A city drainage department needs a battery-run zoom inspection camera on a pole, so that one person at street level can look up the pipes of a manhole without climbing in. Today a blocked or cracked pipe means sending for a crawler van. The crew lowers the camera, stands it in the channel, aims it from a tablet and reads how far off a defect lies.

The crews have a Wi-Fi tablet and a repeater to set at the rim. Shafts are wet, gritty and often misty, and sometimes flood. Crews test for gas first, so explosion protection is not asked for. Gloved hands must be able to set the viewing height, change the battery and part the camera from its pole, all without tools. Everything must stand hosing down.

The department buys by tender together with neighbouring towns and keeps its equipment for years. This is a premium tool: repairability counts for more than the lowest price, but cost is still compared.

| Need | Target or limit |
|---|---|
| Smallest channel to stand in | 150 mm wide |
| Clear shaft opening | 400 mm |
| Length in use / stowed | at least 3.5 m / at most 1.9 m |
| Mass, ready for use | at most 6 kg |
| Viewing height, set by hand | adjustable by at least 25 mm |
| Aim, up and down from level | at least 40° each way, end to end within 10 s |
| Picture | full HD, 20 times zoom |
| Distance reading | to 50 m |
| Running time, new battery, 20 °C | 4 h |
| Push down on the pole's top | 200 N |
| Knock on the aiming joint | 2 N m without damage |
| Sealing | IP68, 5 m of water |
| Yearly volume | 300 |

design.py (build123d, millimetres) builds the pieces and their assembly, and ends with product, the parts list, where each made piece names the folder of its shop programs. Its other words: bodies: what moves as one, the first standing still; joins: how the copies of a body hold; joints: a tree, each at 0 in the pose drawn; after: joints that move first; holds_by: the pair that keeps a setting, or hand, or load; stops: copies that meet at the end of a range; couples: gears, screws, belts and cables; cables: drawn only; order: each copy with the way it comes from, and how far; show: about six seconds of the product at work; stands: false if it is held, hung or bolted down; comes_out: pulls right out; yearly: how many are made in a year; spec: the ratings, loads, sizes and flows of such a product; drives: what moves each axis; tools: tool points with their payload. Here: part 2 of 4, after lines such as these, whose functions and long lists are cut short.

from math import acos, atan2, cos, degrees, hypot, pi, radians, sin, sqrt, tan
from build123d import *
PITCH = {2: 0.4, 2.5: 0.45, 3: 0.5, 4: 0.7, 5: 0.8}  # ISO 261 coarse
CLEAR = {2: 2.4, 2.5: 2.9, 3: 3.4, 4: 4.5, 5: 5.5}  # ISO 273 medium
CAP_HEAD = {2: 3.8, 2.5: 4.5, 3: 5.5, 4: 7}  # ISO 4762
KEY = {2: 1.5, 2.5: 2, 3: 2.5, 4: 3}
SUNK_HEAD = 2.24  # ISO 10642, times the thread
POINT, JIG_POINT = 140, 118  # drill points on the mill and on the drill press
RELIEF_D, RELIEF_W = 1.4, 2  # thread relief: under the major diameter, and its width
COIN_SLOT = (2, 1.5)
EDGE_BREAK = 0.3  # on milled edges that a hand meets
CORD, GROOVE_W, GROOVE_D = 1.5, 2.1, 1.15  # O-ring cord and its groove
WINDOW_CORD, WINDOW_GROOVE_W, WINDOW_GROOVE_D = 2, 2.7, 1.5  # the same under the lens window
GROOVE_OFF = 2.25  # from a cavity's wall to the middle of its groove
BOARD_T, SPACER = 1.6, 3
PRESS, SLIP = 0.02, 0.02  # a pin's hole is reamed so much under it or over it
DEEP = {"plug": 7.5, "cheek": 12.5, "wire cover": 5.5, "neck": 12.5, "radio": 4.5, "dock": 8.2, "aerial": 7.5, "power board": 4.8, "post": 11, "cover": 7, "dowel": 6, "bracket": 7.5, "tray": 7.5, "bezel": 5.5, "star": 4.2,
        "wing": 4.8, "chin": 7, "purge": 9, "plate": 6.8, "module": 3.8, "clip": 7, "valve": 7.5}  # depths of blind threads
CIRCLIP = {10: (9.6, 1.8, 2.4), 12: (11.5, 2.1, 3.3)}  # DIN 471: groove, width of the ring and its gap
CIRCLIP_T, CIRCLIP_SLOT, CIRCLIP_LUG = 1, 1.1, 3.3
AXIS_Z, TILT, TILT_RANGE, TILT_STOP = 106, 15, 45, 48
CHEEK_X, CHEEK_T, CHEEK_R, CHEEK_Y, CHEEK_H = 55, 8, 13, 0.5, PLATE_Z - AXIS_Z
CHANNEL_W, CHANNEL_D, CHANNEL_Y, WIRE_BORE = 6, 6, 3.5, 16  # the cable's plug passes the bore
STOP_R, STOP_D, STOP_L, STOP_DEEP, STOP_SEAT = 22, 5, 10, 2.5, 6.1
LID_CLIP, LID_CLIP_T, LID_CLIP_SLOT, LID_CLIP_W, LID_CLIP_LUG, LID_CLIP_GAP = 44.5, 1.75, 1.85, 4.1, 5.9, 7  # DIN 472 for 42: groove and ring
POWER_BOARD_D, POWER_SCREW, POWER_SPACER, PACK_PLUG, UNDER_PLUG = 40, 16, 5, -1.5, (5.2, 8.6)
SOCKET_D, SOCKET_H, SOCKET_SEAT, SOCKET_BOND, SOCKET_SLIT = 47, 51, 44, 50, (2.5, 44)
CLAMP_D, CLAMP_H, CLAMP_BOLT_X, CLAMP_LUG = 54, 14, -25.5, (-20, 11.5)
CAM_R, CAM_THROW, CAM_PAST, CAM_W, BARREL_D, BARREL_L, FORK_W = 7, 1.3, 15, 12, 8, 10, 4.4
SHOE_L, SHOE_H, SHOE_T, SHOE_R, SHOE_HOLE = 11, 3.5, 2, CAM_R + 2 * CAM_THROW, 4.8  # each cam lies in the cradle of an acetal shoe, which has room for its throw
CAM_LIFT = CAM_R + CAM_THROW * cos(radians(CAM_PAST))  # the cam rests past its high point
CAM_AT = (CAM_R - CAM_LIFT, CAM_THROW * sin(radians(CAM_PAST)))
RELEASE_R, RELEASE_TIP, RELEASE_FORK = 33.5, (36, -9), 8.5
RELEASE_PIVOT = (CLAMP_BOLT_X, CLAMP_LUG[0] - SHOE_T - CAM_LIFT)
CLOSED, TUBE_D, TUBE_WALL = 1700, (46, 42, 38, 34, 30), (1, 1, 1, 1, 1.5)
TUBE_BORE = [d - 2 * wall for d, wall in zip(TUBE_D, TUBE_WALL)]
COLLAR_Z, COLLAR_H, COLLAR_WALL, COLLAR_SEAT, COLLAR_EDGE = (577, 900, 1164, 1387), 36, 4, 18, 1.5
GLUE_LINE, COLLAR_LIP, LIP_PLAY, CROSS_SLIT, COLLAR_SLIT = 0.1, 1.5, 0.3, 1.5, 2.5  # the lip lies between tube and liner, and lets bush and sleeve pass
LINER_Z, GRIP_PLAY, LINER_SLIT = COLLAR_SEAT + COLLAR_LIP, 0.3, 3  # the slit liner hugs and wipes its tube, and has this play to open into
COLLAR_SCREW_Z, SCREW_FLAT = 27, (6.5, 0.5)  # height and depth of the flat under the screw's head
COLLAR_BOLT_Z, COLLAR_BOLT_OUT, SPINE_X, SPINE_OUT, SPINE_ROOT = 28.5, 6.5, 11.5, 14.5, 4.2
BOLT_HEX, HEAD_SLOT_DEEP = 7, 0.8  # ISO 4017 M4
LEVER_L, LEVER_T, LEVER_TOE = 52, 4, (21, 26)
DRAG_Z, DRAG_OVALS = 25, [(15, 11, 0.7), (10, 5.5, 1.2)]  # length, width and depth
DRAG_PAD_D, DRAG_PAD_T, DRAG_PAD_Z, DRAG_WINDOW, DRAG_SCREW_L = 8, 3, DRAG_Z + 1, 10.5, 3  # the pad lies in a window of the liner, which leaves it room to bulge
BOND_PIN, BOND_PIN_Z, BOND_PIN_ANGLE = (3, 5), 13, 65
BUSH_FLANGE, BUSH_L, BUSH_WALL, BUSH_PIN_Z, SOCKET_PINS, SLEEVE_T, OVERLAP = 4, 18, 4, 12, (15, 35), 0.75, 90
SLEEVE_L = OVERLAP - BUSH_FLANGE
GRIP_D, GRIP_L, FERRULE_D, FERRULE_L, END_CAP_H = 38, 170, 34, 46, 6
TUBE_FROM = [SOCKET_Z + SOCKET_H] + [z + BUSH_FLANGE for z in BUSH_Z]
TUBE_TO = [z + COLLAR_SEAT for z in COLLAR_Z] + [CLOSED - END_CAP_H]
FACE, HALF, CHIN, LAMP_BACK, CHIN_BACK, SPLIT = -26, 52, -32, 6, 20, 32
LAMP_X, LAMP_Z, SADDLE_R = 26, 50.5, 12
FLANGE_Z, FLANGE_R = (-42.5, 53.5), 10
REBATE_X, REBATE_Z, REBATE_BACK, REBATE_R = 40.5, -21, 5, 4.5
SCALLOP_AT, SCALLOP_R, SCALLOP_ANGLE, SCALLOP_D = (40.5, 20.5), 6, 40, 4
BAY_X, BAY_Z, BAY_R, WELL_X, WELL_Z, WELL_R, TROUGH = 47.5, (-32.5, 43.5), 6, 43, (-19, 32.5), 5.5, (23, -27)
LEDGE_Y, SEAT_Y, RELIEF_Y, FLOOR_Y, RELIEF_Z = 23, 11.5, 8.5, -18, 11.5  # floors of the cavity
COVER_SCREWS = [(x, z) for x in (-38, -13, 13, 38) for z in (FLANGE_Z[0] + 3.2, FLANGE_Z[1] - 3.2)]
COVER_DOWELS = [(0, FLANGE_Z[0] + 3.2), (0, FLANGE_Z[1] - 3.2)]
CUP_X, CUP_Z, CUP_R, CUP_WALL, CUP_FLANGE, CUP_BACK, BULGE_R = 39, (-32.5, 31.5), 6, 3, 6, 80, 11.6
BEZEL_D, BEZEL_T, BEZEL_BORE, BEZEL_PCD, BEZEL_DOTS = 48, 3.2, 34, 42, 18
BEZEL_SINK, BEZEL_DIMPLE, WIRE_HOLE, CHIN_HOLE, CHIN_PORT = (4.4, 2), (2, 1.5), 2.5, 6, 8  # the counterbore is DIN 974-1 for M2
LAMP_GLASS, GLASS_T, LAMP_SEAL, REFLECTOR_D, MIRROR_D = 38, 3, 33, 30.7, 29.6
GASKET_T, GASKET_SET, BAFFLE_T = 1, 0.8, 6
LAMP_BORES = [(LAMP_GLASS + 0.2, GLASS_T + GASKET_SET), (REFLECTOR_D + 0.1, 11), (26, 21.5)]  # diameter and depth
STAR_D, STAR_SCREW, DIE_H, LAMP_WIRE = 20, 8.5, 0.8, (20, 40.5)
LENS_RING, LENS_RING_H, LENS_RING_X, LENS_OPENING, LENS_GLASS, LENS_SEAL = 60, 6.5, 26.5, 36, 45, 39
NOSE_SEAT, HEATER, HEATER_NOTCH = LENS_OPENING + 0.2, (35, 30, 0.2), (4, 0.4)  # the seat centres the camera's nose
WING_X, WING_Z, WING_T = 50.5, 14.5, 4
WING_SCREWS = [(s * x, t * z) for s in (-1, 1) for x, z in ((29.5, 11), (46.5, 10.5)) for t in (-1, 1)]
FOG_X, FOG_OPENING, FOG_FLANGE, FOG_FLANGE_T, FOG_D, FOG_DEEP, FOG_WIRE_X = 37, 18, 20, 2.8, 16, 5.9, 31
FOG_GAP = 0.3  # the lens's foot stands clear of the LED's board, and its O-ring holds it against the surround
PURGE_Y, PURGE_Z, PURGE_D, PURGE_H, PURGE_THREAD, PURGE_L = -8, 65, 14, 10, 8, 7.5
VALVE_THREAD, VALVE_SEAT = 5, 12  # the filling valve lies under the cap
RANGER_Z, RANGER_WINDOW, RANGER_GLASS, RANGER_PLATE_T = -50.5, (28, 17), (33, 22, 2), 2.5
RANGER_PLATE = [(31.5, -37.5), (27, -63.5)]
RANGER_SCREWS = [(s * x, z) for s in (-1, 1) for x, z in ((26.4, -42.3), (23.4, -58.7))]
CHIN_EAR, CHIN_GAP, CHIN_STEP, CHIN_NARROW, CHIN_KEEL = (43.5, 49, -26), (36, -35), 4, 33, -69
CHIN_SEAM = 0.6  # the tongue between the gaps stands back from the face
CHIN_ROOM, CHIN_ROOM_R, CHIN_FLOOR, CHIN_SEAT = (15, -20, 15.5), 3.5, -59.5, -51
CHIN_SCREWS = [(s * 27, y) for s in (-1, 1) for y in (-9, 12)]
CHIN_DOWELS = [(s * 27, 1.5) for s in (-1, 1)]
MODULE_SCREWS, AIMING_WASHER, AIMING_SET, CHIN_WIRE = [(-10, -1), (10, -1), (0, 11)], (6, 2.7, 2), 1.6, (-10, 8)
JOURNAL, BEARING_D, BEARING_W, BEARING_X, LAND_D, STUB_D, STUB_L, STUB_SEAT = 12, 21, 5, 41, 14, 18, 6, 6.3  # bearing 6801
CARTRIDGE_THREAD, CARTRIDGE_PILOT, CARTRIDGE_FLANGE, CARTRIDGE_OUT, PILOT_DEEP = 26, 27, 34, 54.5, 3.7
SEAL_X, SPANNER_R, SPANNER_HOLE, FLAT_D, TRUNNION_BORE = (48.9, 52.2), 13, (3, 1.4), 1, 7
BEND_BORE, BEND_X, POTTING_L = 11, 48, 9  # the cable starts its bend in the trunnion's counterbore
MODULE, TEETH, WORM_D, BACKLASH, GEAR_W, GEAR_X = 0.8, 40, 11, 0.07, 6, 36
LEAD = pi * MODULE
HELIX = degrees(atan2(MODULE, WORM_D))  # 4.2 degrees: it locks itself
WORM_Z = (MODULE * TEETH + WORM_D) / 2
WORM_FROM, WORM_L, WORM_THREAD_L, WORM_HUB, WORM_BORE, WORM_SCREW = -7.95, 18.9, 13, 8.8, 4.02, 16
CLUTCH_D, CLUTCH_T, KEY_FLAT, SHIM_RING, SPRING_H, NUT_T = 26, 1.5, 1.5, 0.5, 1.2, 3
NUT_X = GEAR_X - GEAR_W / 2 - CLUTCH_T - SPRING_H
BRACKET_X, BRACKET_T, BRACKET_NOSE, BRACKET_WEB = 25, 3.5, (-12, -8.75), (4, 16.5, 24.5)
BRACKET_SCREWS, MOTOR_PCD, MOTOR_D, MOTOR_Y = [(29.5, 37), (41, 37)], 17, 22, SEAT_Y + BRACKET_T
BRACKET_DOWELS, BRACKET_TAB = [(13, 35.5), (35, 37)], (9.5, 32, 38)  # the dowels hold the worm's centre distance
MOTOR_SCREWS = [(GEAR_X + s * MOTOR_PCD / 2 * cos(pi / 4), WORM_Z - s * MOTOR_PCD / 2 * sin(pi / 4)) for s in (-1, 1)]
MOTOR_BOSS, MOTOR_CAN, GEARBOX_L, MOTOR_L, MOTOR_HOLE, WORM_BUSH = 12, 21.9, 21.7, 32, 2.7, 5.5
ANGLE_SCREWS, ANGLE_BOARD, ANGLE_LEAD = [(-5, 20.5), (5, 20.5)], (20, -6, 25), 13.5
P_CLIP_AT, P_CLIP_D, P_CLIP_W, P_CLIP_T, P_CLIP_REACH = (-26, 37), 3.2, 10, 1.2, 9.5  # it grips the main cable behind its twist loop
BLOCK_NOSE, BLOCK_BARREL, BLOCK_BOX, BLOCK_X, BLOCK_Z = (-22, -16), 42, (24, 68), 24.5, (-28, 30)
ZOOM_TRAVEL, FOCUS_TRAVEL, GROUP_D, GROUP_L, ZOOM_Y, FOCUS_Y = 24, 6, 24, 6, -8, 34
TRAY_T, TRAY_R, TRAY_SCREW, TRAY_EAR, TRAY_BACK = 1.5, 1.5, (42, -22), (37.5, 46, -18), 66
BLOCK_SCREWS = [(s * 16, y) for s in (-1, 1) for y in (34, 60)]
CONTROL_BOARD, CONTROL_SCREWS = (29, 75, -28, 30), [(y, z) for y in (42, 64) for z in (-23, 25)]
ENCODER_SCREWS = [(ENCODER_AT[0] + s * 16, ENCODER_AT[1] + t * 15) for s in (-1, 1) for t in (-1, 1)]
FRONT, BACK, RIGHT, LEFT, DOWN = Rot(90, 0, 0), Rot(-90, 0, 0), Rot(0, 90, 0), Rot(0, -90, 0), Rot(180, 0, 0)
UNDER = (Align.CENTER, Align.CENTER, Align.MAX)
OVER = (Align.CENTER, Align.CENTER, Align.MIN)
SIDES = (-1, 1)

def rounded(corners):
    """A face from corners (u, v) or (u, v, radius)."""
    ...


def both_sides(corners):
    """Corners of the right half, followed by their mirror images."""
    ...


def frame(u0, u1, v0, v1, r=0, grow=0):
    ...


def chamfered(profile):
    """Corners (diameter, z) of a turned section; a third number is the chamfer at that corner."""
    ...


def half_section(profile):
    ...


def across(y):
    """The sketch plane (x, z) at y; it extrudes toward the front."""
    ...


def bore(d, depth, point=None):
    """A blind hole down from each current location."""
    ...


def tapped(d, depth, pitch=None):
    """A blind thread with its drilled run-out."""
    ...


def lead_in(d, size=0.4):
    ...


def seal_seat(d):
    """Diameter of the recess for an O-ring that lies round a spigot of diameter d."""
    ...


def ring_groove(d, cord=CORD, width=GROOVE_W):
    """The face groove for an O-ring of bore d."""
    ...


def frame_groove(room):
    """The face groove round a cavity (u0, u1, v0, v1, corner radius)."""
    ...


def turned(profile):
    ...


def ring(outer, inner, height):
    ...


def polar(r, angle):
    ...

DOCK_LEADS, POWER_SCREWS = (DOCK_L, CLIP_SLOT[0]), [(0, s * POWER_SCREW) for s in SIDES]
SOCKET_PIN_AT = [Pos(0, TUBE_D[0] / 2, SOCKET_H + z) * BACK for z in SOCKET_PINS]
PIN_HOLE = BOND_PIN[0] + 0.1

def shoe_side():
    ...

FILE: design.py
def make_cam_shoe():
    """Its wide hole lets it centre itself under the shut cam."""
    with BuildPart() as shoe:
        extrude(shoe_side(), CAM_W / 2, both=True)
        with Locations(FRONT):
            bore(SHOE_HOLE, SHOE_H)
    return shoe.part


def make_release_lever():
    """Origin on the pole's axis."""
    pivot = Vector(*RELEASE_PIVOT)
    cam = pivot + Vector(*polar(CAM_THROW, 90 + CAM_PAST))
    heel = cam + Vector(*polar(CAM_R, 18))  # the neck clears the shoe
    with BuildPart() as lever:
        with BuildSketch() as side:
            add(rounded([(cam.X, cam.Y - CAM_R), (0, -RELEASE_R - 1, 40), (22, -27, 26), (RELEASE_TIP[0] + 1, RELEASE_TIP[1] - 1, 2), (RELEASE_TIP[0] - 3, RELEASE_TIP[1] + 2, 2), (22, -14),
                         (0, heel.Y), (heel.X, heel.Y), (cam.X, cam.Y)]))
            with Locations(cam):
                Circle(CAM_R)
            fillet(side.vertices().sort_by_distance(heel)[0], 3.2)
            Circle(CLAMP_D / 2 + 0.02, mode=Mode.SUBTRACT)
            with Locations(pivot):
                Circle(BARREL_D / 2 + 0.05, mode=Mode.SUBTRACT)
        extrude(amount=CLAMP_H)
        with Locations((pivot.X + RELEASE_FORK, 0, CLAMP_H / 2)):
            Box(CLAMP_D, 2 * CLAMP_D, FORK_W, align=(Align.MAX, Align.CENTER, Align.CENTER), mode=Mode.SUBTRACT)
    return lever.part


# ================================================================ pole
def collar_pins(d):
    return [Rot(0, 0, s * BOND_PIN_ANGLE) * Pos(0, -d / 2, BOND_PIN_Z) * FRONT for s in SIDES]


def collar_screws(d):
    return [Pos(0, 0, COLLAR_SCREW_Z - BOND_PIN_Z) * place for place in collar_pins(d)]


def bush_pins(d):  # the stop sleeve covers them
    return [Pos(s * d / 2, 0, BUSH_PIN_Z) * way for s, way in zip(SIDES, (LEFT, RIGHT))]


def make_tube(k):
    """Its pin holes are drilled together with socket, bush and collar."""
    d = TUBE_D[k]
    foot = [Pos(0, 0, -BUSH_FLANGE) * place for place in bush_pins(d)] if k else [Pos(0, 0, -SOCKET_H) * place for place in SOCKET_PIN_AT]
    top = [Pos(0, 0, COLLAR_Z[k] - TUBE_FROM[k]) * place for place in collar_pins(d)] if k < 4 else []
    with BuildPart() as tube:
        add(ring(d, TUBE_BORE[k], TUBE_TO[k] - TUBE_FROM[k]))
        with Locations(*foot, *top):
            bore(PIN_HOLE, d / 4)
    return tube.part


def collar_r(k):
    return TUBE_D[k] / 2 + COLLAR_WALL


def collar_bores(k):
    """The seat for tube k below and for the liner above, and the lip between them."""
    return TUBE_D[k] + 2 * GLUE_LINE, TUBE_BORE[k] + LIP_PLAY


def collar_outline(k):
    r = collar_r(k)
    with BuildSketch() as outline:
        Circle(r)
        add(frame(-SPINE_X, SPINE_X, 0, r + SPINE_OUT, 2))
        fillet(outline.vertices().filter_by(lambda v: abs(hypot(v.X, v.Y) - r) < 0.01 and v.Y > r / 2), SPINE_ROOT)
    return outline.sketch


def drag_oval(length, width):
    with BuildSketch() as oval:
        with Locations((0, DRAG_Z)):
            SlotOverall(length, width, rotation=90)
    return oval.sketch


def head_slot(k):  # it keeps the bolt's setting
    with BuildSketch(Plane.YZ.offset(-SPINE_X)) as slot:
        with Locations((collar_r(k) + SPINE_OUT, COLLAR_BOLT_Z)):
            SlotCenterToCenter(2 * (SPINE_OUT - COLLAR_BOLT_OUT + 2), BOLT_HEX + 0.2)
    return slot.sketch


JAW_Z, JAW_ROOT = LINER_Z + CROSS_SLIT, -2  # the cross slit frees the jaws behind the root


def make_collar(k):
    r, (seat, lip) = collar_r(k), collar_bores(k)
    with BuildPart() as collar:
        extrude(collar_outline(k), COLLAR_H)
        chamfer(collar.edges().group_by(Axis.Z)[-1], COLLAR_EDGE)
        chamfer(collar.edges().group_by(Axis.Z)[0], 0.6)
        with Locations(DOWN):
            bore(seat, COLLAR_SEAT)
            lead_in(seat, 0.6)
        with Locations((0, 0, COLLAR_H)):
            bore(lip, COLLAR_H)
            bore(seat, COLLAR_H - LINER_Z)
            lead_in(seat)
        extrude(Pos(0, 0, JAW_Z) * frame(-r, r, JAW_ROOT, r + SPINE_OUT), -CROSS_SLIT, mode=Mode.SUBTRACT)
        extrude(Pos(0, 0, JAW_Z) * frame(-COLLAR_SLIT / 2, COLLAR_SLIT / 2, 0, r + SPINE_OUT), COLLAR_H - JAW_Z, mode=Mode.SUBTRACT)
        with Locations(Pos(SPINE_X, r + COLLAR_BOLT_OUT, COLLAR_BOLT_Z) * RIGHT):
            bore(CLEAR[4], 2 * SPINE_X)
        extrude(head_slot(k), HEAD_SLOT_DEEP, both=True, mode=Mode.SUBTRACT)
        for length, width, depth in DRAG_OVALS:
            extrude(across(-r) * drag_oval(length, width), -depth, mode=Mode.SUBTRACT)
        with Locations(Pos(0, -r, DRAG_Z) * FRONT):
            bore(4, r / 2)
        with Locations(*collar_pins(2 * r)):
            bore(PIN_HOLE, r / 2)
        with Locations(*collar_screws(2 * r)):
            Box(r, *SCREW_FLAT, align=UNDER, mode=Mode.SUBTRACT)
            bore(3, r / 2)
    return collar.part


def liner_profile(k):
    outside, inside = collar_bores(k)[0] - GRIP_PLAY, TUBE_D[k + 1] - 0.04
    return [(inside, LINER_Z), (outside, LINER_Z, 0.3), (outside, COLLAR_H), (inside, COLLAR_H, 0.3)]


def liner_holes(k):
    """For the drag pad, and for the tips of the collar's two screws."""
    d = collar_bores(k)[0]
    return [(Pos(0, -d / 2, DRAG_PAD_Z) * FRONT, DRAG_WINDOW), *[(place, 3.1) for place in collar_screws(d)]]


def make_collar_liner(k):
    """The jaws squeeze it on tube k + 1, and its lower edge is that tube's pull-out stop; with the two screws out, it comes out with the tube."""
    with BuildPart() as liner:
        revolve(half_section(liner_profile(k)), Axis.Z)
        extrude(frame(-LINER_SLIT / 2, LINER_SLIT / 2, 0, TUBE_D[k]), COLLAR_H, mode=Mode.SUBTRACT)
        for place, d in liner_holes(k):
            with Locations(place):
                bore(d, COLLAR_WALL)
    return liner.part


def make_drag_pad():
    """Nitrile of 70 Shore A, squeezed between collar and tube; it gives when the cam shuts, and keeps the drag screw's tip off the thin wall."""
    return ring(DRAG_PAD_D, 0, DRAG_PAD_T)


LEVER_FORK = BARREL_D / 2 + 0.2  # the fork's root meets the bolt when the lever is wide open


def make_collar_lever():
    """Origin on the pivot; it hangs along -y, its cam presses toward -x and its toe rests on the collar's spine."""
    cam, rest, (first, last) = Vector(*CAM_AT), -CAM_LIFT - SHOE_T, LEVER_TOE
    heel, back = cam + Vector(*polar(CAM_R, 255)), cam + Vector(*polar(CAM_R, -25))
    with BuildPart() as lever:
        with BuildSketch() as side:
            with Locations(cam):
                Circle(CAM_R)
            add(rounded([CAM_AT, (heel.X, heel.Y), (rest, -first, 10), (rest, -last, 10), (rest + 3, -LEVER_L, 1.5), (rest + 3 + LEVER_T, 1 - LEVER_L, 1.5), (rest + LEVER_T, 2 - last, 15), (back.X, back.Y)]))
            fillet(side.vertices().sort_by_distance(heel)[0], 4)
            Circle(BARREL_D / 2 + 0.05, mode=Mode.SUBTRACT)
        extrude(amount=CAM_W / 2, both=True)
        extrude(frame(-2 * CAM_R, 2 * CAM_R, -LEVER_FORK, 2 * CAM_R), FORK_W / 2, both=True, mode=Mode.SUBTRACT)
    return lever.part


def bush_profile(k):
    """Bonded and pinned in the foot of tube k + 1; its flange runs in tube k."""
    flange, spigot = TUBE_BORE[k] - 0.25, TUBE_BORE[k + 1] - 0.15
    return [(spigot - 2 * BUSH_WALL, 0, 0.4), (flange, 0, 0.6), (flange, BUSH_FLANGE), (spigot, BUSH_FLANGE), (spigot, BUSH_L, 0.6), (spigot - 2 * BUSH_WALL, BUSH_L)]


def make_tube_bush(k):
    with BuildPart() as bush:
        revolve(half_section(bush_profile(k)), Axis.Z)
        with Locations(*bush_pins(TUBE_BORE[k + 1])):
            bore(PIN_HOLE, 2 * BUSH_WALL)
    return bush.part


SLEEVE_WRAP = 350


def make_stop_sleeve(k):
    """Bonded over its whole length, and standing on the bush's flange; its top meets the collar's liner."""
    with BuildPart() as sleeve:
        inner = TUBE_D[k + 1] / 2 + GLUE_LINE
        revolve(Plane.XZ * frame(inner, inner + SLEEVE_T, 0, SLEEVE_L), Axis.Z, SLEEVE_WRAP)
    return sleeve.part


def make_grip():
    return ring(GRIP_D, TUBE_D[4], GRIP_L)


FERRULE = [(TUBE_D[4] + 0.2, 0, 0.3), (FERRULE_D, 0, 0.4), (FERRULE_D, FERRULE_L, 0.3), (TUBE_D[4] + 0.2, FERRULE_L)]


def make_ferrule():
    return turned(FERRULE)


END_PLUG, END_PLUG_L, VENT = TUBE_BORE[4] - 0.15, 14, 3
END_CAP = [(VENT, -END_PLUG_L), (END_PLUG, -END_PLUG_L, 0.6), (END_PLUG, 0), (GRIP_D, 0), (GRIP_D, END_CAP_H, 2.5), (VENT, END_CAP_H)]  # its hole vents the tubes


def make_end_cap():
    return turned(END_CAP)


# ================================================================ head
BAY = (-BAY_X, BAY_X, *BAY_Z, BAY_R)
CHIN_POCKET = (-CHIN_ROOM[0], *CHIN_ROOM, CHIN_ROOM_R)
LAMPS = [(s * LAMP_X, LAMP_Z) for s in SIDES]
BEZEL_SCREWS = [polar(BEZEL_PCD / 2, 30 + 60 * k) for k in range(6)]
BEZEL_DIMPLES = [polar(BEZEL_PCD / 2, 30 + 360 / BEZEL_DOTS * k) for k in range(BEZEL_DOTS) if k % 3]


def face_outline():
    saddle = Vector(0, LAMP_Z + sqrt((LAMP_X + SADDLE_R) ** 2 - LAMP_X**2))
    with BuildSketch() as outline:
        add(frame(-HALF, HALF, CHIN, LAMP_Z))
        with Locations(*LAMPS):
            Circle(HALF - LAMP_X)
        add(frame(-LAMP_X, LAMP_X, LAMP_Z, LAMP_Z + (saddle.Y - LAMP_Z) * LAMP_X / (LAMP_X + SADDLE_R)))
        with Locations(saddle):
            Circle(SADDLE_R, mode=Mode.SUBTRACT)
    return outline.sketch


def scallop(side, over=1):
    x, z = SCALLOP_AT
    tip = x - SCALLOP_R / tan(radians(SCALLOP_ANGLE / 2))
    return rounded([(side * tip, z - SCALLOP_R, SCALLOP_R), (side * (HALF + over), z - SCALLOP_R), (side * (HALF + over), z - SCALLOP_R + (HALF + over - tip) * tan(radians(SCALLOP_ANGLE)))])


def rebate(side, over=0):
    return rounded([(side * REBATE_X, FACE - over), (side * (HALF + over), FACE - over), (side * (HALF + over), REBATE_BACK), (side * REBATE_X, REBATE_BACK, REBATE_R)])


def well(top, wide):
    """The cavity round the camera's barrel; wide above the trunnions, where the motor lies."""
    lower = [(TROUGH[0], TROUGH[1], WELL_R), (TROUGH[0], WELL_Z[0]), (WELL_X, WELL_Z[0], WELL_R)]
    shape = rounded(both_sides(lower + [(WELL_X, WELL_Z[1], WELL_R)]))
    return shape + rounded(both_sides([(BAY_X, RELIEF_Z, WELL_R), (BAY_X, top, BAY_R if top == BAY_Z[1] else WELL_R)])) if wide else shape


def cavity():
    """Its outlines and their floors, from the cover inward."""
    return [(frame(*BAY), LEDGE_Y), (well(BAY_Z[1], True), SEAT_Y), (well(WELL_Z[1], True), RELIEF_Y), (well(WELL_Z[1], False), FLOOR_Y)]


def stop_slot():
    """Seen from the right, as (y, z)."""
    with BuildSketch() as slot:
        spare = degrees(0.6 / STOP_R)
        SlotArc(Edge.make_three_point_arc(*[polar(STOP_R, 90 + a) for a in (spare - TILT_STOP, 0, TILT_STOP - spare)]), STOP_D + 1.2)
    return slot.sketch


HEATER_NOTCH_Z = (HEATER_NOTCH[0] - NOSE_SEAT) / 2 - HEATER_NOTCH[1]


def make_head_body():
    with BuildPart() as body:
        extrude(across(LAMP_BACK) * face_outline(), LAMP_BACK - FACE)
        chamfer(body.faces().sort_by(Axis.Y)[0].edges(), 0.6)
        extrude(across(SPLIT) * frame(-HALF, HALF, *FLANGE_Z, FLANGE_R), SPLIT - LAMP_BACK)
        chamfer(body.faces().sort_by(Axis.Y)[-1].edges(), EDGE_BREAK)
        extrude(Pos(0, 0, CHIN) * frame(-HALF, HALF, FACE, CHIN_BACK), FLANGE_Z[0] - CHIN, mode=Mode.SUBTRACT)
        for s in SIDES:
            extrude(Pos(0, 0, CHIN) * rebate(s), REBATE_Z - CHIN, mode=Mode.SUBTRACT)
            extrude(across(FACE) * scallop(s), -SCALLOP_D, mode=Mode.SUBTRACT)
        # cavity
        for outline, floor in cavity():
            extrude(across(SPLIT) * outline, SPLIT - floor, mode=Mode.SUBTRACT)
        extrude(across(SPLIT) * frame_groove(BAY), GROOVE_D, mode=Mode.SUBTRACT)
        with Locations(*[Pos(x, SPLIT, z) * BACK for x, z in COVER_SCREWS]):
            tapped(3, DEEP["cover"])
        with Locations(*[Pos(x, SPLIT, z) * BACK for x, z in COVER_DOWELS], *[Pos(x, SEAT_Y, z) * BACK for x, z in BRACKET_DOWELS]):
            bore(3 - PRESS, DEEP["dowel"], POINT)
        with Locations(*[Pos(x, SEAT_Y, z) * BACK for x, z in BRACKET_SCREWS]):
            tapped(3, DEEP["bracket"])
        with Locations(Pos(P_CLIP_AT[0], SEAT_Y, P_CLIP_AT[1]) * BACK):
            tapped(4, DEEP["clip"])
        with Locations(*[Pos(s * TRAY_SCREW[0], LEDGE_Y, TRAY_SCREW[1]) * BACK for s in SIDES]):
            tapped(3, DEEP["tray"])
        # lamps and lens
        with Locations(*[Pos(x, FACE, z) * FRONT for x, z in LAMPS]):
            for d, depth in LAMP_BORES:
                bore(d, depth)
            with Locations(*BEZEL_SCREWS):
                tapped(2, DEEP["bezel"])
            with Locations(*[(s * STAR_SCREW, 0, -LAMP_BORES[-1][1]) for s in SIDES]):
                tapped(2, DEEP["star"])
        for x, z in LAMPS:
            extrude(across(FACE + LAMP_BORES[0][1]) * Pos(x, z) * ring_groove(LAMP_SEAL), -GROOVE_D, mode=Mode.SUBTRACT)
        with Locations(*[Pos(s * LAMP_WIRE[0], FACE, LAMP_WIRE[1]) * FRONT for s in SIDES]):
            with Locations((0, 0, -LAMP_BORES[-1][1])):
                bore(WIRE_HOLE, SEAT_Y - FACE - LAMP_BORES[-1][1])
        with Locations(Pos(0, FACE, 0) * FRONT):
            bore(NOSE_SEAT, FLOOR_Y - FACE)
            with Locations((0, HEATER_NOTCH_Z)):
                bore(HEATER_NOTCH[0], FLOOR_Y - FACE)  # for the heater's tail
            with Locations(*[(s * FOG_X, 0) for s in SIDES]):
                bore(FOG_D + 0.3, FOG_DEEP)
                bore(seal_seat(FOG_D), GROOVE_D)
            with Locations(*[(s * FOG_WIRE_X, 0) for s in SIDES]):
                bore(WIRE_HOLE, FLOOR_Y - FACE)
            with Locations(*WING_SCREWS):
                tapped(2.5, DEEP["wing"])
        extrude(across(FACE) * ring_groove(LENS_SEAL, WINDOW_CORD, WINDOW_GROOVE_W), -WINDOW_GROOVE_D, mode=Mode.SUBTRACT)
        # trunnion ports
        with Locations(Pos(HALF, 0, 0) * RIGHT, Pos(-HALF, 0, 0) * LEFT):
            bore(CARTRIDGE_THREAD, HALF - WELL_X)
            bore(CARTRIDGE_PILOT, PILOT_DEEP)
            bore(seal_seat(CARTRIDGE_PILOT), GROOVE_D)
        extrude(Plane.YZ.offset(HALF) * stop_slot(), -STOP_DEEP, mode=Mode.SUBTRACT)
        # underside
        with Locations(*[Pos(x, y, CHIN) * DOWN for x, y in CHIN_SCREWS]):
            tapped(3, DEEP["chin"])
        with Locations(*[Pos(x, y, CHIN) * DOWN for x, y in CHIN_DOWELS]):
            bore(3 - PRESS, DEEP["dowel"], POINT)
        with Locations(Pos(*CHIN_WIRE, CHIN) * DOWN):
            bore(CHIN_PORT, TROUGH[1] - CHIN + 1)
        # purge port
        with Locations((0, PURGE_Y, PURGE_Z)):
            Cylinder(PURGE_D / 2 + 1, PURGE_H, align=OVER, mode=Mode.SUBTRACT)
            bore(seal_seat(PURGE_THREAD), GROOVE_D)
            bore(PURGE_THREAD, DEEP["purge"])
            bore(PURGE_THREAD - 1, VALVE_SEAT)
            bore(VALVE_THREAD, VALVE_SEAT + DEEP["valve"])
            bore(VALVE_THREAD - PITCH[VALVE_THREAD], PURGE_Z - WELL_Z[1])
    return body.part


def cup_outline(grow):
    with BuildSketch() as outline:
        add(frame(-CUP_X, CUP_X, *CUP_Z, CUP_R, grow))
        with Locations((GEAR_X, WORM_Z)):
            Circle(BULGE_R + grow)  # over the motor
        fillet(outline.vertices().filter_by(lambda v: abs(hypot(v.X - GEAR_X, v.Y - WORM_Z) - BULGE_R - grow) < 0.01 and abs(v.Y - WORM_Z) > 5), 8.5 + CUP_WALL - grow)
    return outline.sketch


def make_rear_cover():
    with BuildPart() as cover:
        extrude(across(SPLIT) * frame(-HALF, HALF, *FLANGE_Z, FLANGE_R), -CUP_FLANGE)
        chamfer(cover.faces().filter_by(Axis.Y).edges(), EDGE_BREAK)
        extrude(across(CUP_BACK) * cup_outline(CUP_WALL), CUP_BACK - SPLIT)
        chamfer(cover.faces().sort_by(Axis.Y)[-1].edges(), 2.5)
        extrude(across(SPLIT) * cup_outline(0), SPLIT + CUP_WALL - CUP_BACK, mode=Mode.SUBTRACT)
        with Locations(*[Pos(x, SPLIT, z) * FRONT for x, z in COVER_SCREWS]):
            bore(CLEAR[3], CUP_FLANGE)
        with Locations(*[Pos(x, SPLIT, z) * FRONT for x, z in COVER_DOWELS]):
            bore(3.1, CUP_FLANGE)
    return cover.part


BEZEL = [(BEZEL_BORE, 0), (BEZEL_D, 0), (BEZEL_D, BEZEL_T, 0.5), (BEZEL_BORE, BEZEL_T, 1.2)]


def make_bezel():
    with BuildPart() as bezel:
        revolve(half_section(BEZEL), Axis.Z)
        with Locations(*[(x, y, BEZEL_T) for x, y in BEZEL_SCREWS]):
            bore(CLEAR[2], BEZEL_T)
            bore(*BEZEL_SINK)
        with Locations(*[(x, y, BEZEL_T) for x, y in BEZEL_DIMPLES]):
            bore(*BEZEL_DIMPLE, POINT)
    return bezel.part


# The mirror is a paraboloid with the LED at its focus; z counts from the head's face
STAR_TOP = LAMP_BORES[-1][1] - BOARD_T
REFLECTOR_RIM, REFLECTOR_FOOT, DIE_Z = -LAMP_BORES[0][1] - 0.1, 0.2 - STAR_TOP, DIE_H - STAR_TOP
FOCUS = (hypot(REFLECTOR_RIM - DIE_Z, MIRROR_D / 2) - (REFLECTOR_RIM - DIE_Z)) / 2
MIRROR_FLOOR = REFLECTOR_FOOT + 2.4
MIRROR_FOOT = 4 * sqrt(FOCUS * (MIRROR_FLOOR - DIE_Z + FOCUS))

REFLECTOR = [(MIRROR_FOOT, MIRROR_FLOOR), (11.6, MIRROR_FLOOR), (9, MIRROR_FLOOR - 1.3), (9, REFLECTOR_FOOT), (12.4, REFLECTOR_FOOT), (12.4, REFLECTOR_FOOT + 1.6), (21.4, REFLECTOR_FOOT + 1.6), (25.6, REFLECTOR_FOOT + 4),
             (25.6, -LAMP_BORES[1][1]), (REFLECTOR_D, -LAMP_BORES[1][1]), (REFLECTOR_D, REFLECTOR_RIM), (MIRROR_D, REFLECTOR_RIM)]


def mirror_z(r):
    return DIE_Z - FOCUS + r * r / 4 / FOCUS


def make_reflector():
    rim, foot = MIRROR_D / 2, MIRROR_FOOT / 2
    with BuildPart() as reflector:
        with BuildSketch(Plane.XZ):
            with BuildLine():
                Polyline(*[(d / 2, z) for d, z in REFLECTOR])
                Bezier((rim, mirror_z(rim)), ((rim + foot) / 2, mirror_z(sqrt(rim * foot))), (foot, mirror_z(foot)))
            make_face()
        revolve(axis=Axis.Z)
    return reflector.part


def make_lamp_cushion():
    """It takes up the glass's tolerance and holds it down on its seat."""
    return ring(LAMP_GLASS - 0.2, BEZEL_BORE, GASKET_T)


LENS_RECESS = GLASS_T + GASKET_SET


def lens_boss():
    with BuildSketch() as boss:
        Circle(LENS_RING / 2)
        for s in SIDES:
            with Locations((s * 20, 0)):
                Circle(20 + LENS_RING_X, mode=Mode.INTERSECT)
        fillet(boss.vertices().filter_by(lambda v: abs(v.Y) > 1), 15)
    return boss.sketch


def make_lens_surround():
    with BuildPart() as surround:
        with BuildSketch() as outline:
            Circle(LENS_RING / 2)
            RectangleRounded(2 * WING_X, 2 * WING_Z, 4)
            fillet(outline.vertices().filter_by(lambda v: abs(hypot(v.X, v.Y) - LENS_RING / 2) < 0.01), 14)
        extrude(amount=WING_T)
        extrude(lens_boss(), LENS_RING_H)
        chamfer(surround.faces().sort_by(Axis.Z)[-1].edges(), 1.5)
        with Locations((0, 0, LENS_RING_H)):
            bore(LENS_OPENING, LENS_RING_H)
            lead_in(LENS_OPENING, 2)
        with Locations(DOWN):
            bore(LENS_GLASS + 1, LENS_RECESS)
            with Locations(*[(s * FOG_X, 0) for s in SIDES]):
                bore(FOG_OPENING, WING_T)
                bore(FOG_FLANGE + 0.3, FOG_FLANGE_T)
            with Locations(*WING_SCREWS):
                bore(CLEAR[2.5], WING_T)
    return surround.part


def make_lens_cushion():
    """It lies over the O-ring, takes up the glass's tolerance and holds it down on the face."""
    return ring(LENS_GLASS, LENS_SEAL, GASKET_T)


def make_baffle():
    return ring(LENS_OPENING, LENS_OPENING - 6, BAFFLE_T)


PURGE_CAP = [(0, -PURGE_L), (PURGE_THREAD, -PURGE_L, 0.6), (PURGE_THREAD, -RELIEF_W), (PURGE_THREAD - RELIEF_D, -RELIEF_W), (PURGE_THREAD - RELIEF_D, 0), (PURGE_D, 0), (PURGE_D, PURGE_H, 1), (0, PURGE_H)]


def make_purge_cap():
    with BuildPart() as cap:
        revolve(half_section(PURGE_CAP), Axis.Z)
        with Locations((0, 0, PURGE_H)):
            Box(PURGE_D, *COIN_SLOT, align=UNDER, mode=Mode.SUBTRACT)
    return cap.part


def chin_outline():
    (inner, outer, top), (gap, floor) = CHIN_EAR, CHIN_GAP
    return rounded(both_sides([(gap, CHIN), (gap, floor), (inner, floor), (inner, top), (outer, top, 1), (44, -62, 20), (0, CHIN_KEEL, 150)]))


def chin_seam():
    return frame(-CHIN_EAR[0] + 1, CHIN_EAR[0] - 1, CHIN_GAP[1], CHIN + 4)


def glass_recess():
    return frame(-RANGER_GLASS[0] / 2, RANGER_GLASS[0] / 2, -RANGER_GLASS[1] / 2, RANGER_GLASS[1] / 2, 3, 0.5)


def ranger_window():
    return frame(-RANGER_WINDOW[0] / 2, RANGER_WINDOW[0] / 2, -RANGER_WINDOW[1] / 2, RANGER_WINDOW[1] / 2, 3)


RANGER_RECESS = RANGER_GLASS[2] + 2 * GASKET_SET


def make_rangefinder_housing():
    with BuildPart() as housing:
        extrude(across(CHIN_STEP) * chin_outline(), CHIN_STEP - FACE)
        extrude(across(CHIN_BACK - 0.2) * (chin_outline() & frame(-CHIN_NARROW, CHIN_NARROW, -80, CHIN)), CHIN_BACK - 0.2 - CHIN_STEP)
        extrude(Pos(0, 0, CHIN) * frame(*CHIN_POCKET), CHIN_FLOOR - CHIN, mode=Mode.SUBTRACT)
        extrude(Pos(0, 0, CHIN) * frame_groove(CHIN_POCKET), -GROOVE_D, mode=Mode.SUBTRACT)
        extrude(across(FACE) * chin_seam(), -CHIN_SEAM, mode=Mode.SUBTRACT)
        extrude(across(FACE) * Pos(0, RANGER_Z) * glass_recess(), -RANGER_RECESS, mode=Mode.SUBTRACT)
        extrude(across(FACE) * Pos(0, RANGER_Z) * ranger_window(), FACE - CHIN_ROOM[1] - CHIN_ROOM_R, mode=Mode.SUBTRACT)
        with Locations(*[Pos(x, FACE, z) * FRONT for x, z in RANGER_SCREWS]):
            tapped(4, DEEP["plate"])
        with Locations(*[(x, y, CHIN) for x, y in CHIN_SCREWS]):
            bore(CLEAR[3], CHIN - CHIN_SEAT)
        with Locations(*[(x, y, CHIN) for x, y in CHIN_DOWELS]):
            bore(3 + SLIP, DEEP["dowel"], POINT)
        with Locations(*[(x, y, CHIN_SEAT) for x, y in CHIN_SCREWS]):
            bore(CHIN_HOLE, 20)
        with Locations(*[(x, y, CHIN_FLOOR) for x, y in MODULE_SCREWS]):
            tapped(2.5, DEEP["module"])
    return housing.part


def make_rangefinder_plate():
    with BuildPart() as plate:
        with BuildSketch():
            add(rounded(both_sides([(x, z, 4) for x, z in RANGER_PLATE])))
            add(Pos(0, RANGER_Z) * ranger_window(), mode=Mode.SUBTRACT)
            with Locations(*RANGER_SCREWS):
                Circle(CLEAR[4] / 2, mode=Mode.SUBTRACT)
        extrude(amount=RANGER_PLATE_T)
    return plate.part


def make_window_gasket():
    with BuildPart() as gasket:
        with BuildSketch():
            RectangleRounded(RANGER_GLASS[0] + 0.4, RANGER_GLASS[1] + 0.4, 3.2)
            add(ranger_window(), mode=Mode.SUBTRACT)
        extrude(amount=GASKET_T)
    return gasket.part


# ================================================================ tilt joint; z of the turned pieces is the distance from the head's middle
LAND_X, SEAL_ROOT, LAND_BORE = BEARING_X + BEARING_W, LAND_D + 2.5, LAND_D + 0.15
CARTRIDGE_NECK = HALF - PILOT_DEEP + 0.5
BEARING_SEAT = BEARING_D - 0.01  # K7
CARTRIDGE = [(BEARING_SEAT, BEARING_X, 0.3), (CARTRIDGE_THREAD, BEARING_X, 0.7), (CARTRIDGE_THREAD, CARTRIDGE_NECK - RELIEF_W), (CARTRIDGE_THREAD - RELIEF_D, CARTRIDGE_NECK - RELIEF_W), (CARTRIDGE_THREAD - RELIEF_D, CARTRIDGE_NECK),
             (CARTRIDGE_PILOT - 0.05, CARTRIDGE_NECK, 0.6), (CARTRIDGE_PILOT - 0.05, HALF), (CARTRIDGE_FLANGE, HALF), (CARTRIDGE_FLANGE, CARTRIDGE_OUT, 0.5), (LAND_BORE, CARTRIDGE_OUT, 0.3),
             *[p for x in reversed(SEAL_X) for p in ((LAND_BORE, x + GROOVE_W / 2), (SEAL_ROOT, x + GROOVE_W / 2), (SEAL_ROOT, x - GROOVE_W / 2), (LAND_BORE, x - GROOVE_W / 2))],
             (LAND_BORE, LAND_X + 0.5), (BEARING_D - 3, LAND_X + 0.5), (BEARING_D - 3, LAND_X), (BEARING_SEAT, LAND_X)]


def make_cartridge():
    with BuildPart() as cartridge:
        revolve(half_section(CARTRIDGE), Axis.Z)
        with Locations(*[(s * SPANNER_R, 0, CARTRIDGE_OUT) for s in SIDES]):
            bore(*SPANNER_HOLE)  # for a pin spanner
    return cartridge.part


STUB = [(JOURNAL, LAND_X), (LAND_D, LAND_X, 0.3), (LAND_D, CHEEK_X), (STUB_D - 0.04, CHEEK_X), (STUB_D - 0.04, CHEEK_X + STUB_L, 0.4)]
DRIVE_END, CLIP_X, MAGNET = NUT_X - NUT_T - 0.6, BEARING_X - SHIM_RING, (6, 2.5)
CLIP_GROOVE = (CIRCLIP[JOURNAL][0], CIRCLIP_SLOT)
DRIVE_TRUNNION = [(0, DRIVE_END + 3), (MAGNET[0] + 0.1, DRIVE_END + 3), (MAGNET[0] + 0.1, DRIVE_END), (JOURNAL, DRIVE_END, 0.6), *STUB, (0, CHEEK_X + STUB_L)]
WIRE_TRUNNION = [(TRUNNION_BORE, CLIP_X - 2.5, 0.5), (JOURNAL, CLIP_X - 2.5, 0.4), (JOURNAL, CLIP_X - CLIP_GROOVE[1]), (CLIP_GROOVE[0], CLIP_X - CLIP_GROOVE[1]), (CLIP_GROOVE[0], CLIP_X), (JOURNAL, CLIP_X), *STUB,
                 (BEND_BORE, CHEEK_X + STUB_L, 0.5), (BEND_BORE, BEND_X), (TRUNNION_BORE, BEND_X, 0.5)]
NOTCH_END = CHEEK_X + 0.3


def make_drive_trunnion():
    with BuildPart() as trunnion:
        revolve(half_section(DRIVE_TRUNNION), Axis.Z)
        extrude(Plane.YZ * frame(STUB_D / 2 - FLAT_D, STUB_D, CHEEK_X, CHEEK_X + STUB_L), STUB_D, both=True, mode=Mode.SUBTRACT)  # for the cheek's set screw
        extrude(Plane.YZ * frame(JOURNAL / 2 - KEY_FLAT, JOURNAL, DRIVE_END, BEARING_X - 0.2), STUB_D, both=True, mode=Mode.SUBTRACT)  # keys the clutch plates
    return trunnion.part


def make_wire_trunnion():
    with BuildPart() as trunnion:
        revolve(half_section(WIRE_TRUNNION), Axis.Z)
        extrude(Plane.YZ * frame(STUB_D / 2 - FLAT_D, STUB_D, CHEEK_X, CHEEK_X + STUB_L), STUB_D, both=True, mode=Mode.SUBTRACT)
        with BuildSketch(Plane.YZ):
            with Locations((0, NOTCH_END + STUB_L)):
                SlotOverall(2 * STUB_L, CHANNEL_W, rotation=90)  # the cable bends up through it
        extrude(amount=STUB_D, mode=Mode.SUBTRACT)
    return trunnion.part


def make_clutch_plate():
    with BuildPart() as plate:
        with BuildSketch():
            Circle(CLUTCH_D / 2)
            add(Face(Wire.make_circle(JOURNAL / 2 + 0.1)) & frame(-JOURNAL, JOURNAL, -JOURNAL, JOURNAL / 2 - KEY_FLAT + 0.1), mode=Mode.SUBTRACT)
        extrude(amount=CLUTCH_T)
    return plate.part


PITCH_R, PRESSURE = MODULE * TEETH / 2, 20
GEAR_BLANK = [(JOURNAL + 0.06, -GEAR_W / 2, 0.3), (2 * (PITCH_R + MODULE), -GEAR_W / 2), (2 * (PITCH_R + MODULE), GEAR_W / 2), (JOURNAL + 0.06, GEAR_W / 2, 0.3)]


def gear_outline():
    base, root, tip = PITCH_R * cos(radians(PRESSURE)), PITCH_R - 1.25 * MODULE, PITCH_R + MODULE
    involute = lambda r: degrees(tan(a := acos(min(base / r, 1))) - a)
    half = lambda r: 90 / TEETH + involute(PITCH_R) - involute(r)
    edges = []
    for k in range(TEETH):
        mid = 360 / TEETH * k
        rising, falling = ([polar(r, mid + s * half(r)) for r in (root, PITCH_R, tip)] for s in SIDES)
        edges += [Edge.make_three_point_arc(*rising), Edge.make_three_point_arc(rising[2], polar(tip, mid), falling[2]), Edge.make_three_point_arc(*falling[::-1]),
                  Edge.make_line(falling[0], polar(root, mid + 360 / TEETH - half(root)))]
    return Face(Wire(edges))


def make_worm_wheel():
    twist = degrees(GEAR_W * tan(radians(HELIX)) / PITCH_R)
    with BuildPart() as wheel:
        add(Solid.extrude_linear_with_rotation(Pos(0, 0, -GEAR_W / 2) * Rot(0, 0, -twist / 2) * gear_outline(), (0, 0, 0), (0, 0, GEAR_W), twist))
        with Locations((0, 0, GEAR_W / 2), Pos(0, 0, -GEAR_W / 2) * DOWN):
            bore(GEAR_BLANK[0][0], GEAR_W)
            lead_in(GEAR_BLANK[0][0], 0.3)
    return wheel.part


WORM_TIP, WORM_ROOT = WORM_D + 2 * MODULE, WORM_D - 2.5 * MODULE
WORM_END = (WORM_TIP - WORM_HUB) / 2  # both ends are chamfered to below the root, so that the thread runs out blunt
WORM_BLANK = [(WORM_BORE, 0), (WORM_TIP, 0, WORM_END), (WORM_TIP, WORM_THREAD_L - WORM_END), (WORM_HUB, WORM_THREAD_L), (WORM_HUB, WORM_L, 0.3), (WORM_BORE, WORM_L, 0.3)]
WORM_GAP = LEAD / 2 + BACKLASH - 2.5 * MODULE * tan(radians(PRESSURE))  # at the root


def make_worm():
    wide = WORM_GAP / 2 + (WORM_TIP / 2 + 0.2 - WORM_ROOT / 2) * tan(radians(PRESSURE))
    groove = Plane.XZ * rounded([(WORM_ROOT / 2, -WORM_GAP / 2), (WORM_TIP / 2 + 0.2, -wide), (WORM_TIP / 2 + 0.2, wide), (WORM_ROOT / 2, WORM_GAP / 2)])
    one_turn = Solid.sweep(groove, Wire([Edge.make_helix(LEAD, LEAD, WORM_D / 2)]), is_frenet=True)
    with BuildPart() as worm:
        revolve(half_section(WORM_BLANK), Axis.Z)
        for k in range(-1, int(WORM_THREAD_L / LEAD) + 1):
            add(Pos(0, 0, k * LEAD) * one_turn, mode=Mode.SUBTRACT)
        with Locations(Pos(WORM_HUB / 2, 0, WORM_SCREW) * RIGHT):
            bore(3, WORM_HUB / 2)
    return worm.part


def make_motor_bracket():
    web, low, high = BRACKET_WEB
    right, top, foot = GEAR_X + MOTOR_D / 2, BRACKET_SCREWS[0][1] + 3.5, WORM_Z - 8.8
    tab, under, over = BRACKET_TAB
    with BuildPart() as bracket:
        extrude(across(MOTOR_Y) * rounded([(BRACKET_X, foot, 2), (right, foot, 5), (right, top, 7), (BRACKET_X + 3, top, 10), (tab, over, 2.5), (tab, under, 2.5), (BRACKET_X, under, 5.5)]), BRACKET_T)
        extrude(across(SEAT_Y) * frame(BRACKET_X, BRACKET_X + web, low, high), SEAT_Y - BRACKET_NOSE[0])
        with BuildSketch(across(BRACKET_NOSE[1])):
            add(rounded([(BRACKET_X, low), (GEAR_X + WORM_Z - low, low, WORM_Z - low), (GEAR_X + WORM_Z - low, 2 * WORM_Z - low, WORM_Z - low), (GEAR_X - 2, 2 * WORM_Z - low, 5), (BRACKET_X + web, high, 5), (BRACKET_X, high)]))
        extrude(amount=BRACKET_NOSE[1] - BRACKET_NOSE[0])
        with Locations(Pos(GEAR_X, MOTOR_Y, WORM_Z) * BACK):
            bore(MOTOR_BOSS + 0.1, 2.1)  # centres the motor
            bore(WORM_BUSH, MOTOR_Y - BRACKET_NOSE[0])
        with Locations(*[Pos(x, MOTOR_Y, z) * BACK for x, z in MOTOR_SCREWS]):
            bore(MOTOR_HOLE, BRACKET_T)
        with Locations(*[Pos(x, MOTOR_Y, z) * BACK for x, z in BRACKET_SCREWS]):
            bore(CLEAR[3], BRACKET_T)
        with Locations(*[Pos(x, MOTOR_Y, z) * BACK for x, z in BRACKET_DOWELS]):
            bore(3 + SLIP, BRACKET_T)
        with Locations(*[Pos(BRACKET_X, y, z) * LEFT for y, z in ANGLE_SCREWS]):
            bore(2, web)
    return bracket.part


def make_camera_tray():
    inner, outer, top = TRAY_EAR
    floor, bend = BLOCK_Z[0] - TRAY_T, LEDGE_Y + TRAY_T + TRAY_R
    side = rounded([(bend, floor), (LEDGE_Y, floor, TRAY_R + TRAY_T), (LEDGE_Y, top), (LEDGE_Y + TRAY_T, top), (LEDGE_Y + TRAY_T, BLOCK_Z[0], TRAY_R), (bend, BLOCK_Z[0])])
    with BuildPart() as tray:
        extrude(Pos(0, 0, floor) * rounded(both_sides(tray_base(bend))), TRAY_T)
        for x in (inner, -outer):
            extrude(Plane.YZ.offset(x) * side, outer - inner)
        with Locations(*[Pos(s * TRAY_SCREW[0], LEDGE_Y, TRAY_SCREW[1]) * FRONT for s in SIDES]):
            bore(CLEAR[3], TRAY_T)
        with Locations(*[(x, y, BLOCK_Z[0]) for x, y in BLOCK_SCREWS]):
            bore(CLEAR[2], TRAY_T)
    return tray.part


def tray_base(front):
    return [(TRAY_EAR[1], front), (TRAY_EAR[1], SPLIT - 0.5, 1), (34, SPLIT - 0.5, 3), (BLOCK_X - 1, 42, 6), (BLOCK_X - 1, TRAY_BACK, 4)]


# ================================================================ circuit boards; their parts stand on +z
def board(outline, holes, d):
    with BuildPart() as part:
        with BuildSketch():
            add(outline)
            with Locations(*holes):
                Circle(d / 2, mode=Mode.SUBTRACT)
        extrude(amount=BOARD_T)
    return part.part


def make_control_board():
    """Its x is the head's -y, its y the head's z."""
    front, back, low, high = CONTROL_BOARD
    return board(frame(-back, -front, low, high, 2), [(-y, z) for y, z in CONTROL_SCREWS], 2.2)


def make_angle_board():
    width, low, high = ANGLE_BOARD
    return board(frame(-width / 2, width / 2, low, high, 2), ANGLE_SCREWS, 2.2)


def make_power_board():
    return board(Face(Wire.make_circle(POWER_BOARD_D / 2)), POWER_SCREWS, 2.7)


# ================================================================ bought parts
def socket_in(key, top, depth):
    with BuildSketch(Plane.XY.offset(top)) as hexagon:
        RegularPolygon(key / 2, 6, major_radius=False)
    extrude(hexagon.sketch, -depth, mode=Mode.SUBTRACT)


def shank(d, length):
    return [(0, -length), (d, -length, 0.12 * d)]


def make_cap_screw(d, length):
    with BuildPart() as screw:
        revolve(half_section([*shank(d, length), (d, 0), (CAP_HEAD[d], 0), (CAP_HEAD[d], d, 0.1 * d), (0, d)]), Axis.Z)
        socket_in(KEY[d], d, 0.55 * d)
    return screw.part


def make_hex_bolt(length):
    with BuildPart() as bolt:
        revolve(half_section([*shank(4, length), (4, 0), (0, 0)]), Axis.Z)
        add(Rot(0, 0, 90) * hexagon(BOLT_HEX, 0, 2.8))
    return bolt.part


def make_button_screw(d, length):
    with BuildPart() as screw:
        revolve(half_section([*shank(d, length), (d, 0), (1.88 * d, 0), (1.88 * d, 0.08 * d), (1.72 * d, 0.22 * d), (0.78 * d, 0.55 * d), (0, 0.55 * d)]), Axis.Z)
        socket_in(0.6 * d, 0.55 * d, 0.33 * d)
    return screw.part


def make_pan_screw(d, length):
    with BuildPart() as screw:
        revolve(half_section([*shank(d, length), (d, 0), (2 * d, 0), (2 * d, 0.36 * d), (1.2 * d, 0.8 * d), (0, 0.8 * d)]), Axis.Z)
        with Locations(*[Pos(0, 0, 0.8 * d) * Rot(0, 0, a) for a in (0, 90)]):
            Box(d, 0.25 * d, 0.45 * d, align=UNDER, mode=Mode.SUBTRACT)
    return screw.part


def make_sunk_screw(d, length):
    with BuildPart() as screw:
        revolve(half_section([*shank(d, length), (d, (d - SUNK_HEAD * d) / 2), (SUNK_HEAD * d, 0), (0, 0)]), Axis.Z)
        socket_in(0.6 * d, 0, 0.44 * d)
    return screw.part


def make_set_screw(d, length):
    with BuildPart() as screw:
        revolve(half_section([*shank(d, length), (d, 0), (0, 0)]), Axis.Z)
        socket_in(d / 2, 0, 0.39 * length)
    return screw.part


def make_dowel(d, length):
    return turned([(0, 0), (d, 0, 0.1 * d), (d, length, 0.1 * d), (0, length)])


def make_o_ring(d, cord=CORD):
    with BuildPart() as seal:
        Torus((d + cord) / 2, cord / 2)
    return seal.part


def make_frame_seal(room):
    """An O-ring as it lies in the groove round a cavity."""
    path = frame(*room, grow=GROOVE_OFF).outer_wire()
    with BuildPart() as seal:
        with BuildSketch(Plane(path @ 0, z_dir=path % 0)):
            Circle(CORD / 2)
        sweep(path=path)
    return seal.part


def frame_seal_bore(room):
    return round(frame(*room, grow=GROOVE_OFF).outer_wire().length / pi - CORD - 0.5)


def make_barrel_nut():
    with BuildPart() as barrel:
        revolve(half_section([(0, 0), (BARREL_D, 0, 0.5), (BARREL_D, -BARREL_L, 0.5), (0, -BARREL_L)]), Axis.Z)
        with Locations(Pos(0, 0, -BARREL_L / 2) * RIGHT):
            Cylinder(2, 2 * BARREL_D, mode=Mode.SUBTRACT)
        Box(2 * BARREL_D, 1.5, 3, mode=Mode.SUBTRACT)
    return barrel.part


def make_disc_spring():
    """DIN 2093 B25, 1.6 high when free."""
    return turned([(25, 0), (25, 0.9), (12.2, SPRING_H), (12.2, SPRING_H - 0.9)])


def make_round_nut():
    with BuildPart() as nut:
        revolve(half_section([(JOURNAL, 0, 0.2), (16, 0), (16, NUT_T, 0.3), (JOURNAL, NUT_T, 0.2)]), Axis.Z)
        with Locations((0, 0, NUT_T)):
            Box(16, 2, 1.2, align=UNDER, mode=Mode.SUBTRACT)
    return nut.part


def make_circlip(shaft):
    groove, width, gap = CIRCLIP[shaft]
    r, lug = groove / 2, gap / 2 + CIRCLIP_LUG
    with BuildPart() as clip:
        with BuildSketch():
            with Locations((0, 0.2 * width)):
                Circle(r + 0.8 * width)
            add(frame(-lug, lug, -r - CIRCLIP_LUG, -0.6 * r))
            Circle(r + CIRCLIP_LUG, mode=Mode.INTERSECT)
            Circle(r, mode=Mode.SUBTRACT)
            Rectangle(gap, 2 * shaft, align=(Align.CENTER, Align.MAX), mode=Mode.SUBTRACT)
            with Locations(*[polar(r + CIRCLIP_LUG / 2, s * 26 - 90) for s in SIDES]):
                Circle(0.75, mode=Mode.SUBTRACT)
        extrude(amount=CIRCLIP_T)
    return clip.part


def make_lid_clip():
    r, lug = LID_CLIP / 2, LID_CLIP_GAP / 2 + LID_CLIP_LUG
    with BuildPart() as clip:
        with BuildSketch():
            Circle(r)
            with Locations((0, -0.2 * LID_CLIP_W)):
                Circle(r - 0.8 * LID_CLIP_W, mode=Mode.SUBTRACT)
            add(frame(-lug, lug, -r, LID_CLIP_LUG + 1 - r, 1))
            Circle(r, mode=Mode.INTERSECT)
            Rectangle(LID_CLIP_GAP, 2 * r, align=(Align.CENTER, Align.MAX), mode=Mode.SUBTRACT)
            with Locations(*[polar(r - 0.6 * LID_CLIP_LUG, s * 20 - 90) for s in SIDES]):
                Circle(1.25, mode=Mode.SUBTRACT)
        extrude(amount=LID_CLIP_T)
    return clip.part


def make_worm_bush():
    return turned([(4.04, -3.25), (WORM_BUSH + 0.04, -3.25, 0.3), (WORM_BUSH + 0.04, 0), (9.5, 0), (9.5, 0.75), (4.04, 0.75, 0.2)])


def make_gearbox():
    with BuildPart() as box:
        Cylinder(MOTOR_D / 2, GEARBOX_L, align=UNDER)
        chamfer(box.edges().filter_by(GeomType.CIRCLE), 0.4)
        with BuildSketch(Plane.XY.offset(-5), Plane.XY.offset(2 - GEARBOX_L)):
            Circle(MOTOR_D / 2)
            Circle(MOTOR_D / 2 - 0.4, mode=Mode.SUBTRACT)
        extrude(amount=0.5, mode=Mode.SUBTRACT)  # joints of front cover, ring gear and motor flange
        Cylinder(MOTOR_BOSS / 2, 2, align=OVER)
        with PolarLocations(MOTOR_PCD / 2, 4, 45):
            bore(2.5, 4)
        Cylinder(2.1, 8, mode=Mode.SUBTRACT)
    return box.part


def make_motor():
    end = -GEARBOX_L - MOTOR_L
    with BuildPart() as motor:
        with Locations((0, 0, end)):
            Cylinder(MOTOR_CAN / 2, MOTOR_L, align=OVER)
        fillet(motor.edges().group_by(Axis.Z)[0], MOTOR_CAN * 0.03)
        with Locations((0, 0, end + MOTOR_L * 0.45)):
            Cylinder(MOTOR_CAN / 2 + 0.08, MOTOR_L * 0.6)  # flux ring
        with Locations((0, 0, end)):
            Cylinder(MOTOR_CAN * 0.16, 2, align=UNDER)  # rear bearing
        with Locations(*[(s * MOTOR_CAN * 0.33, 0, end - 2.5) for s in SIDES]):
            Box(0.5, MOTOR_CAN * 0.09, 7)  # terminals
    return motor.part


def make_motor_shaft():
    with BuildPart() as shaft:
        revolve(half_section([(0, -4), (4, -4), (4, 12, 0.4), (0, 12)]), Axis.Z)
        with Locations((3.5, 0, 12)):
            Box(4, 4, 8, align=UNDER, mode=Mode.SUBTRACT)
    return shaft.part


def make_zoom_block():
    nose, barrel = BLOCK_NOSE
    with BuildPart() as block:
        extrude(across(BLOCK_BOX[1]) * frame(-BLOCK_X, BLOCK_X, *BLOCK_Z, 2), BLOCK_BOX[1] - BLOCK_BOX[0])
        profile = [(LENS_OPENING, nose, 0.3), (LENS_OPENING, barrel), (BLOCK_BARREL, barrel + 1), (BLOCK_BARREL, BLOCK_BOX[0]), (0, BLOCK_BOX[0]), (0, nose)]
        revolve(Plane.XY * rounded(chamfered(profile)), Axis.Y)
        optics = [(0, nose), (29, nose), (29, nose + 1), (25, nose + 1.5), (25, nose + 2.5), (21, nose + 3), (21, ZOOM_Y), (GROUP_D + 0.1, ZOOM_Y), (GROUP_D + 0.1, ZOOM_Y + ZOOM_TRAVEL + GROUP_L), (14, ZOOM_Y + ZOOM_TRAVEL + GROUP_L),
                  (14, FOCUS_Y), (GROUP_D + 0.1, FOCUS_Y), (GROUP_D + 0.1, FOCUS_Y + FOCUS_TRAVEL + GROUP_L), (12, FOCUS_Y + FOCUS_TRAVEL + GROUP_L), (12, 56), (0, 56)]
        revolve(Plane.XY * rounded(chamfered(optics)), Axis.Y, mode=Mode.SUBTRACT)
        with Locations(*BLOCK_HOLES):
            bore(2, 4.5)
    return block.part


BLOCK_HOLES = ([Pos(x, y, BLOCK_Z[0]) * DOWN for x, y in BLOCK_SCREWS] + [Pos(-BLOCK_X, y, z) * LEFT for y, z in CONTROL_SCREWS] + [Pos(BLOCK_X, y, z) * RIGHT for y, z in ENCODER_SCREWS])


def make_lens(d, edge, crown):
    with BuildPart() as lens:
        with BuildSketch(Plane.XZ):
            with BuildLine():
                Polyline((0, crown), (0, -edge), (d / 2, -edge), (d / 2, 0))
                RadiusArc((d / 2, 0), (0, crown), -(d * d / 4 + crown * crown) / 2 / crown)
            make_face()
        revolve(axis=Axis.Z)
    return lens.part


def make_lens_group():
    return turned([(0, 1.5), (12, 1.5), (14, 0), (GROUP_D, 0), (GROUP_D, GROUP_L), (0, GROUP_L)])


def make_star_led():
    with BuildPart() as star:
        with BuildSketch():
            Circle(STAR_D / 2)
            with PolarLocations(STAR_SCREW + 1, 6):
                SlotOverall(4.4, 2.4, mode=Mode.SUBTRACT)
        extrude(amount=BOARD_T)
        with Locations((0, 0, BOARD_T)):
            Box(5, 5, DIE_H, align=OVER)
            with Locations((0, 0, DIE_H)):
                Sphere(2.3, arc_size1=0, align=OVER)
    return star.part


def make_fog_led():
    with BuildPart() as led:
        Cylinder(FOG_D / 2, BOARD_T, align=OVER)
        with Locations(*[(s * (FOG_X - FOG_WIRE_X), 0, BOARD_T) for s in SIDES]):
            bore(2, BOARD_T)  # for its lead
        with Locations((0, 0, BOARD_T)):
            Box(3.5, 3.5, 0.7, align=OVER)
            with Locations((0, 0, 0.7)):
                Sphere(1.5, arc_size1=0, align=OVER)
    return led.part


def make_fog_lens():
    foot = BOARD_T + FOG_GAP - FOG_DEEP
    return turned([(0, foot + 3), (5.6, foot + 2.6), (5.6, foot), (8, foot), (FOG_D, -CORD), (FOG_D, 0), (FOG_FLANGE, 0), (FOG_FLANGE, FOG_FLANGE_T), (FOG_OPENING - 0.4, FOG_FLANGE_T), (FOG_OPENING - 0.4, WING_T - 0.3, 0.4), (0, WING_T - 0.3)])


def make_rangefinder_glass():
    with BuildPart() as glass:
        with BuildSketch():
            RectangleRounded(*RANGER_GLASS[:2], 3)
        extrude(amount=RANGER_GLASS[2])
    return glass.part
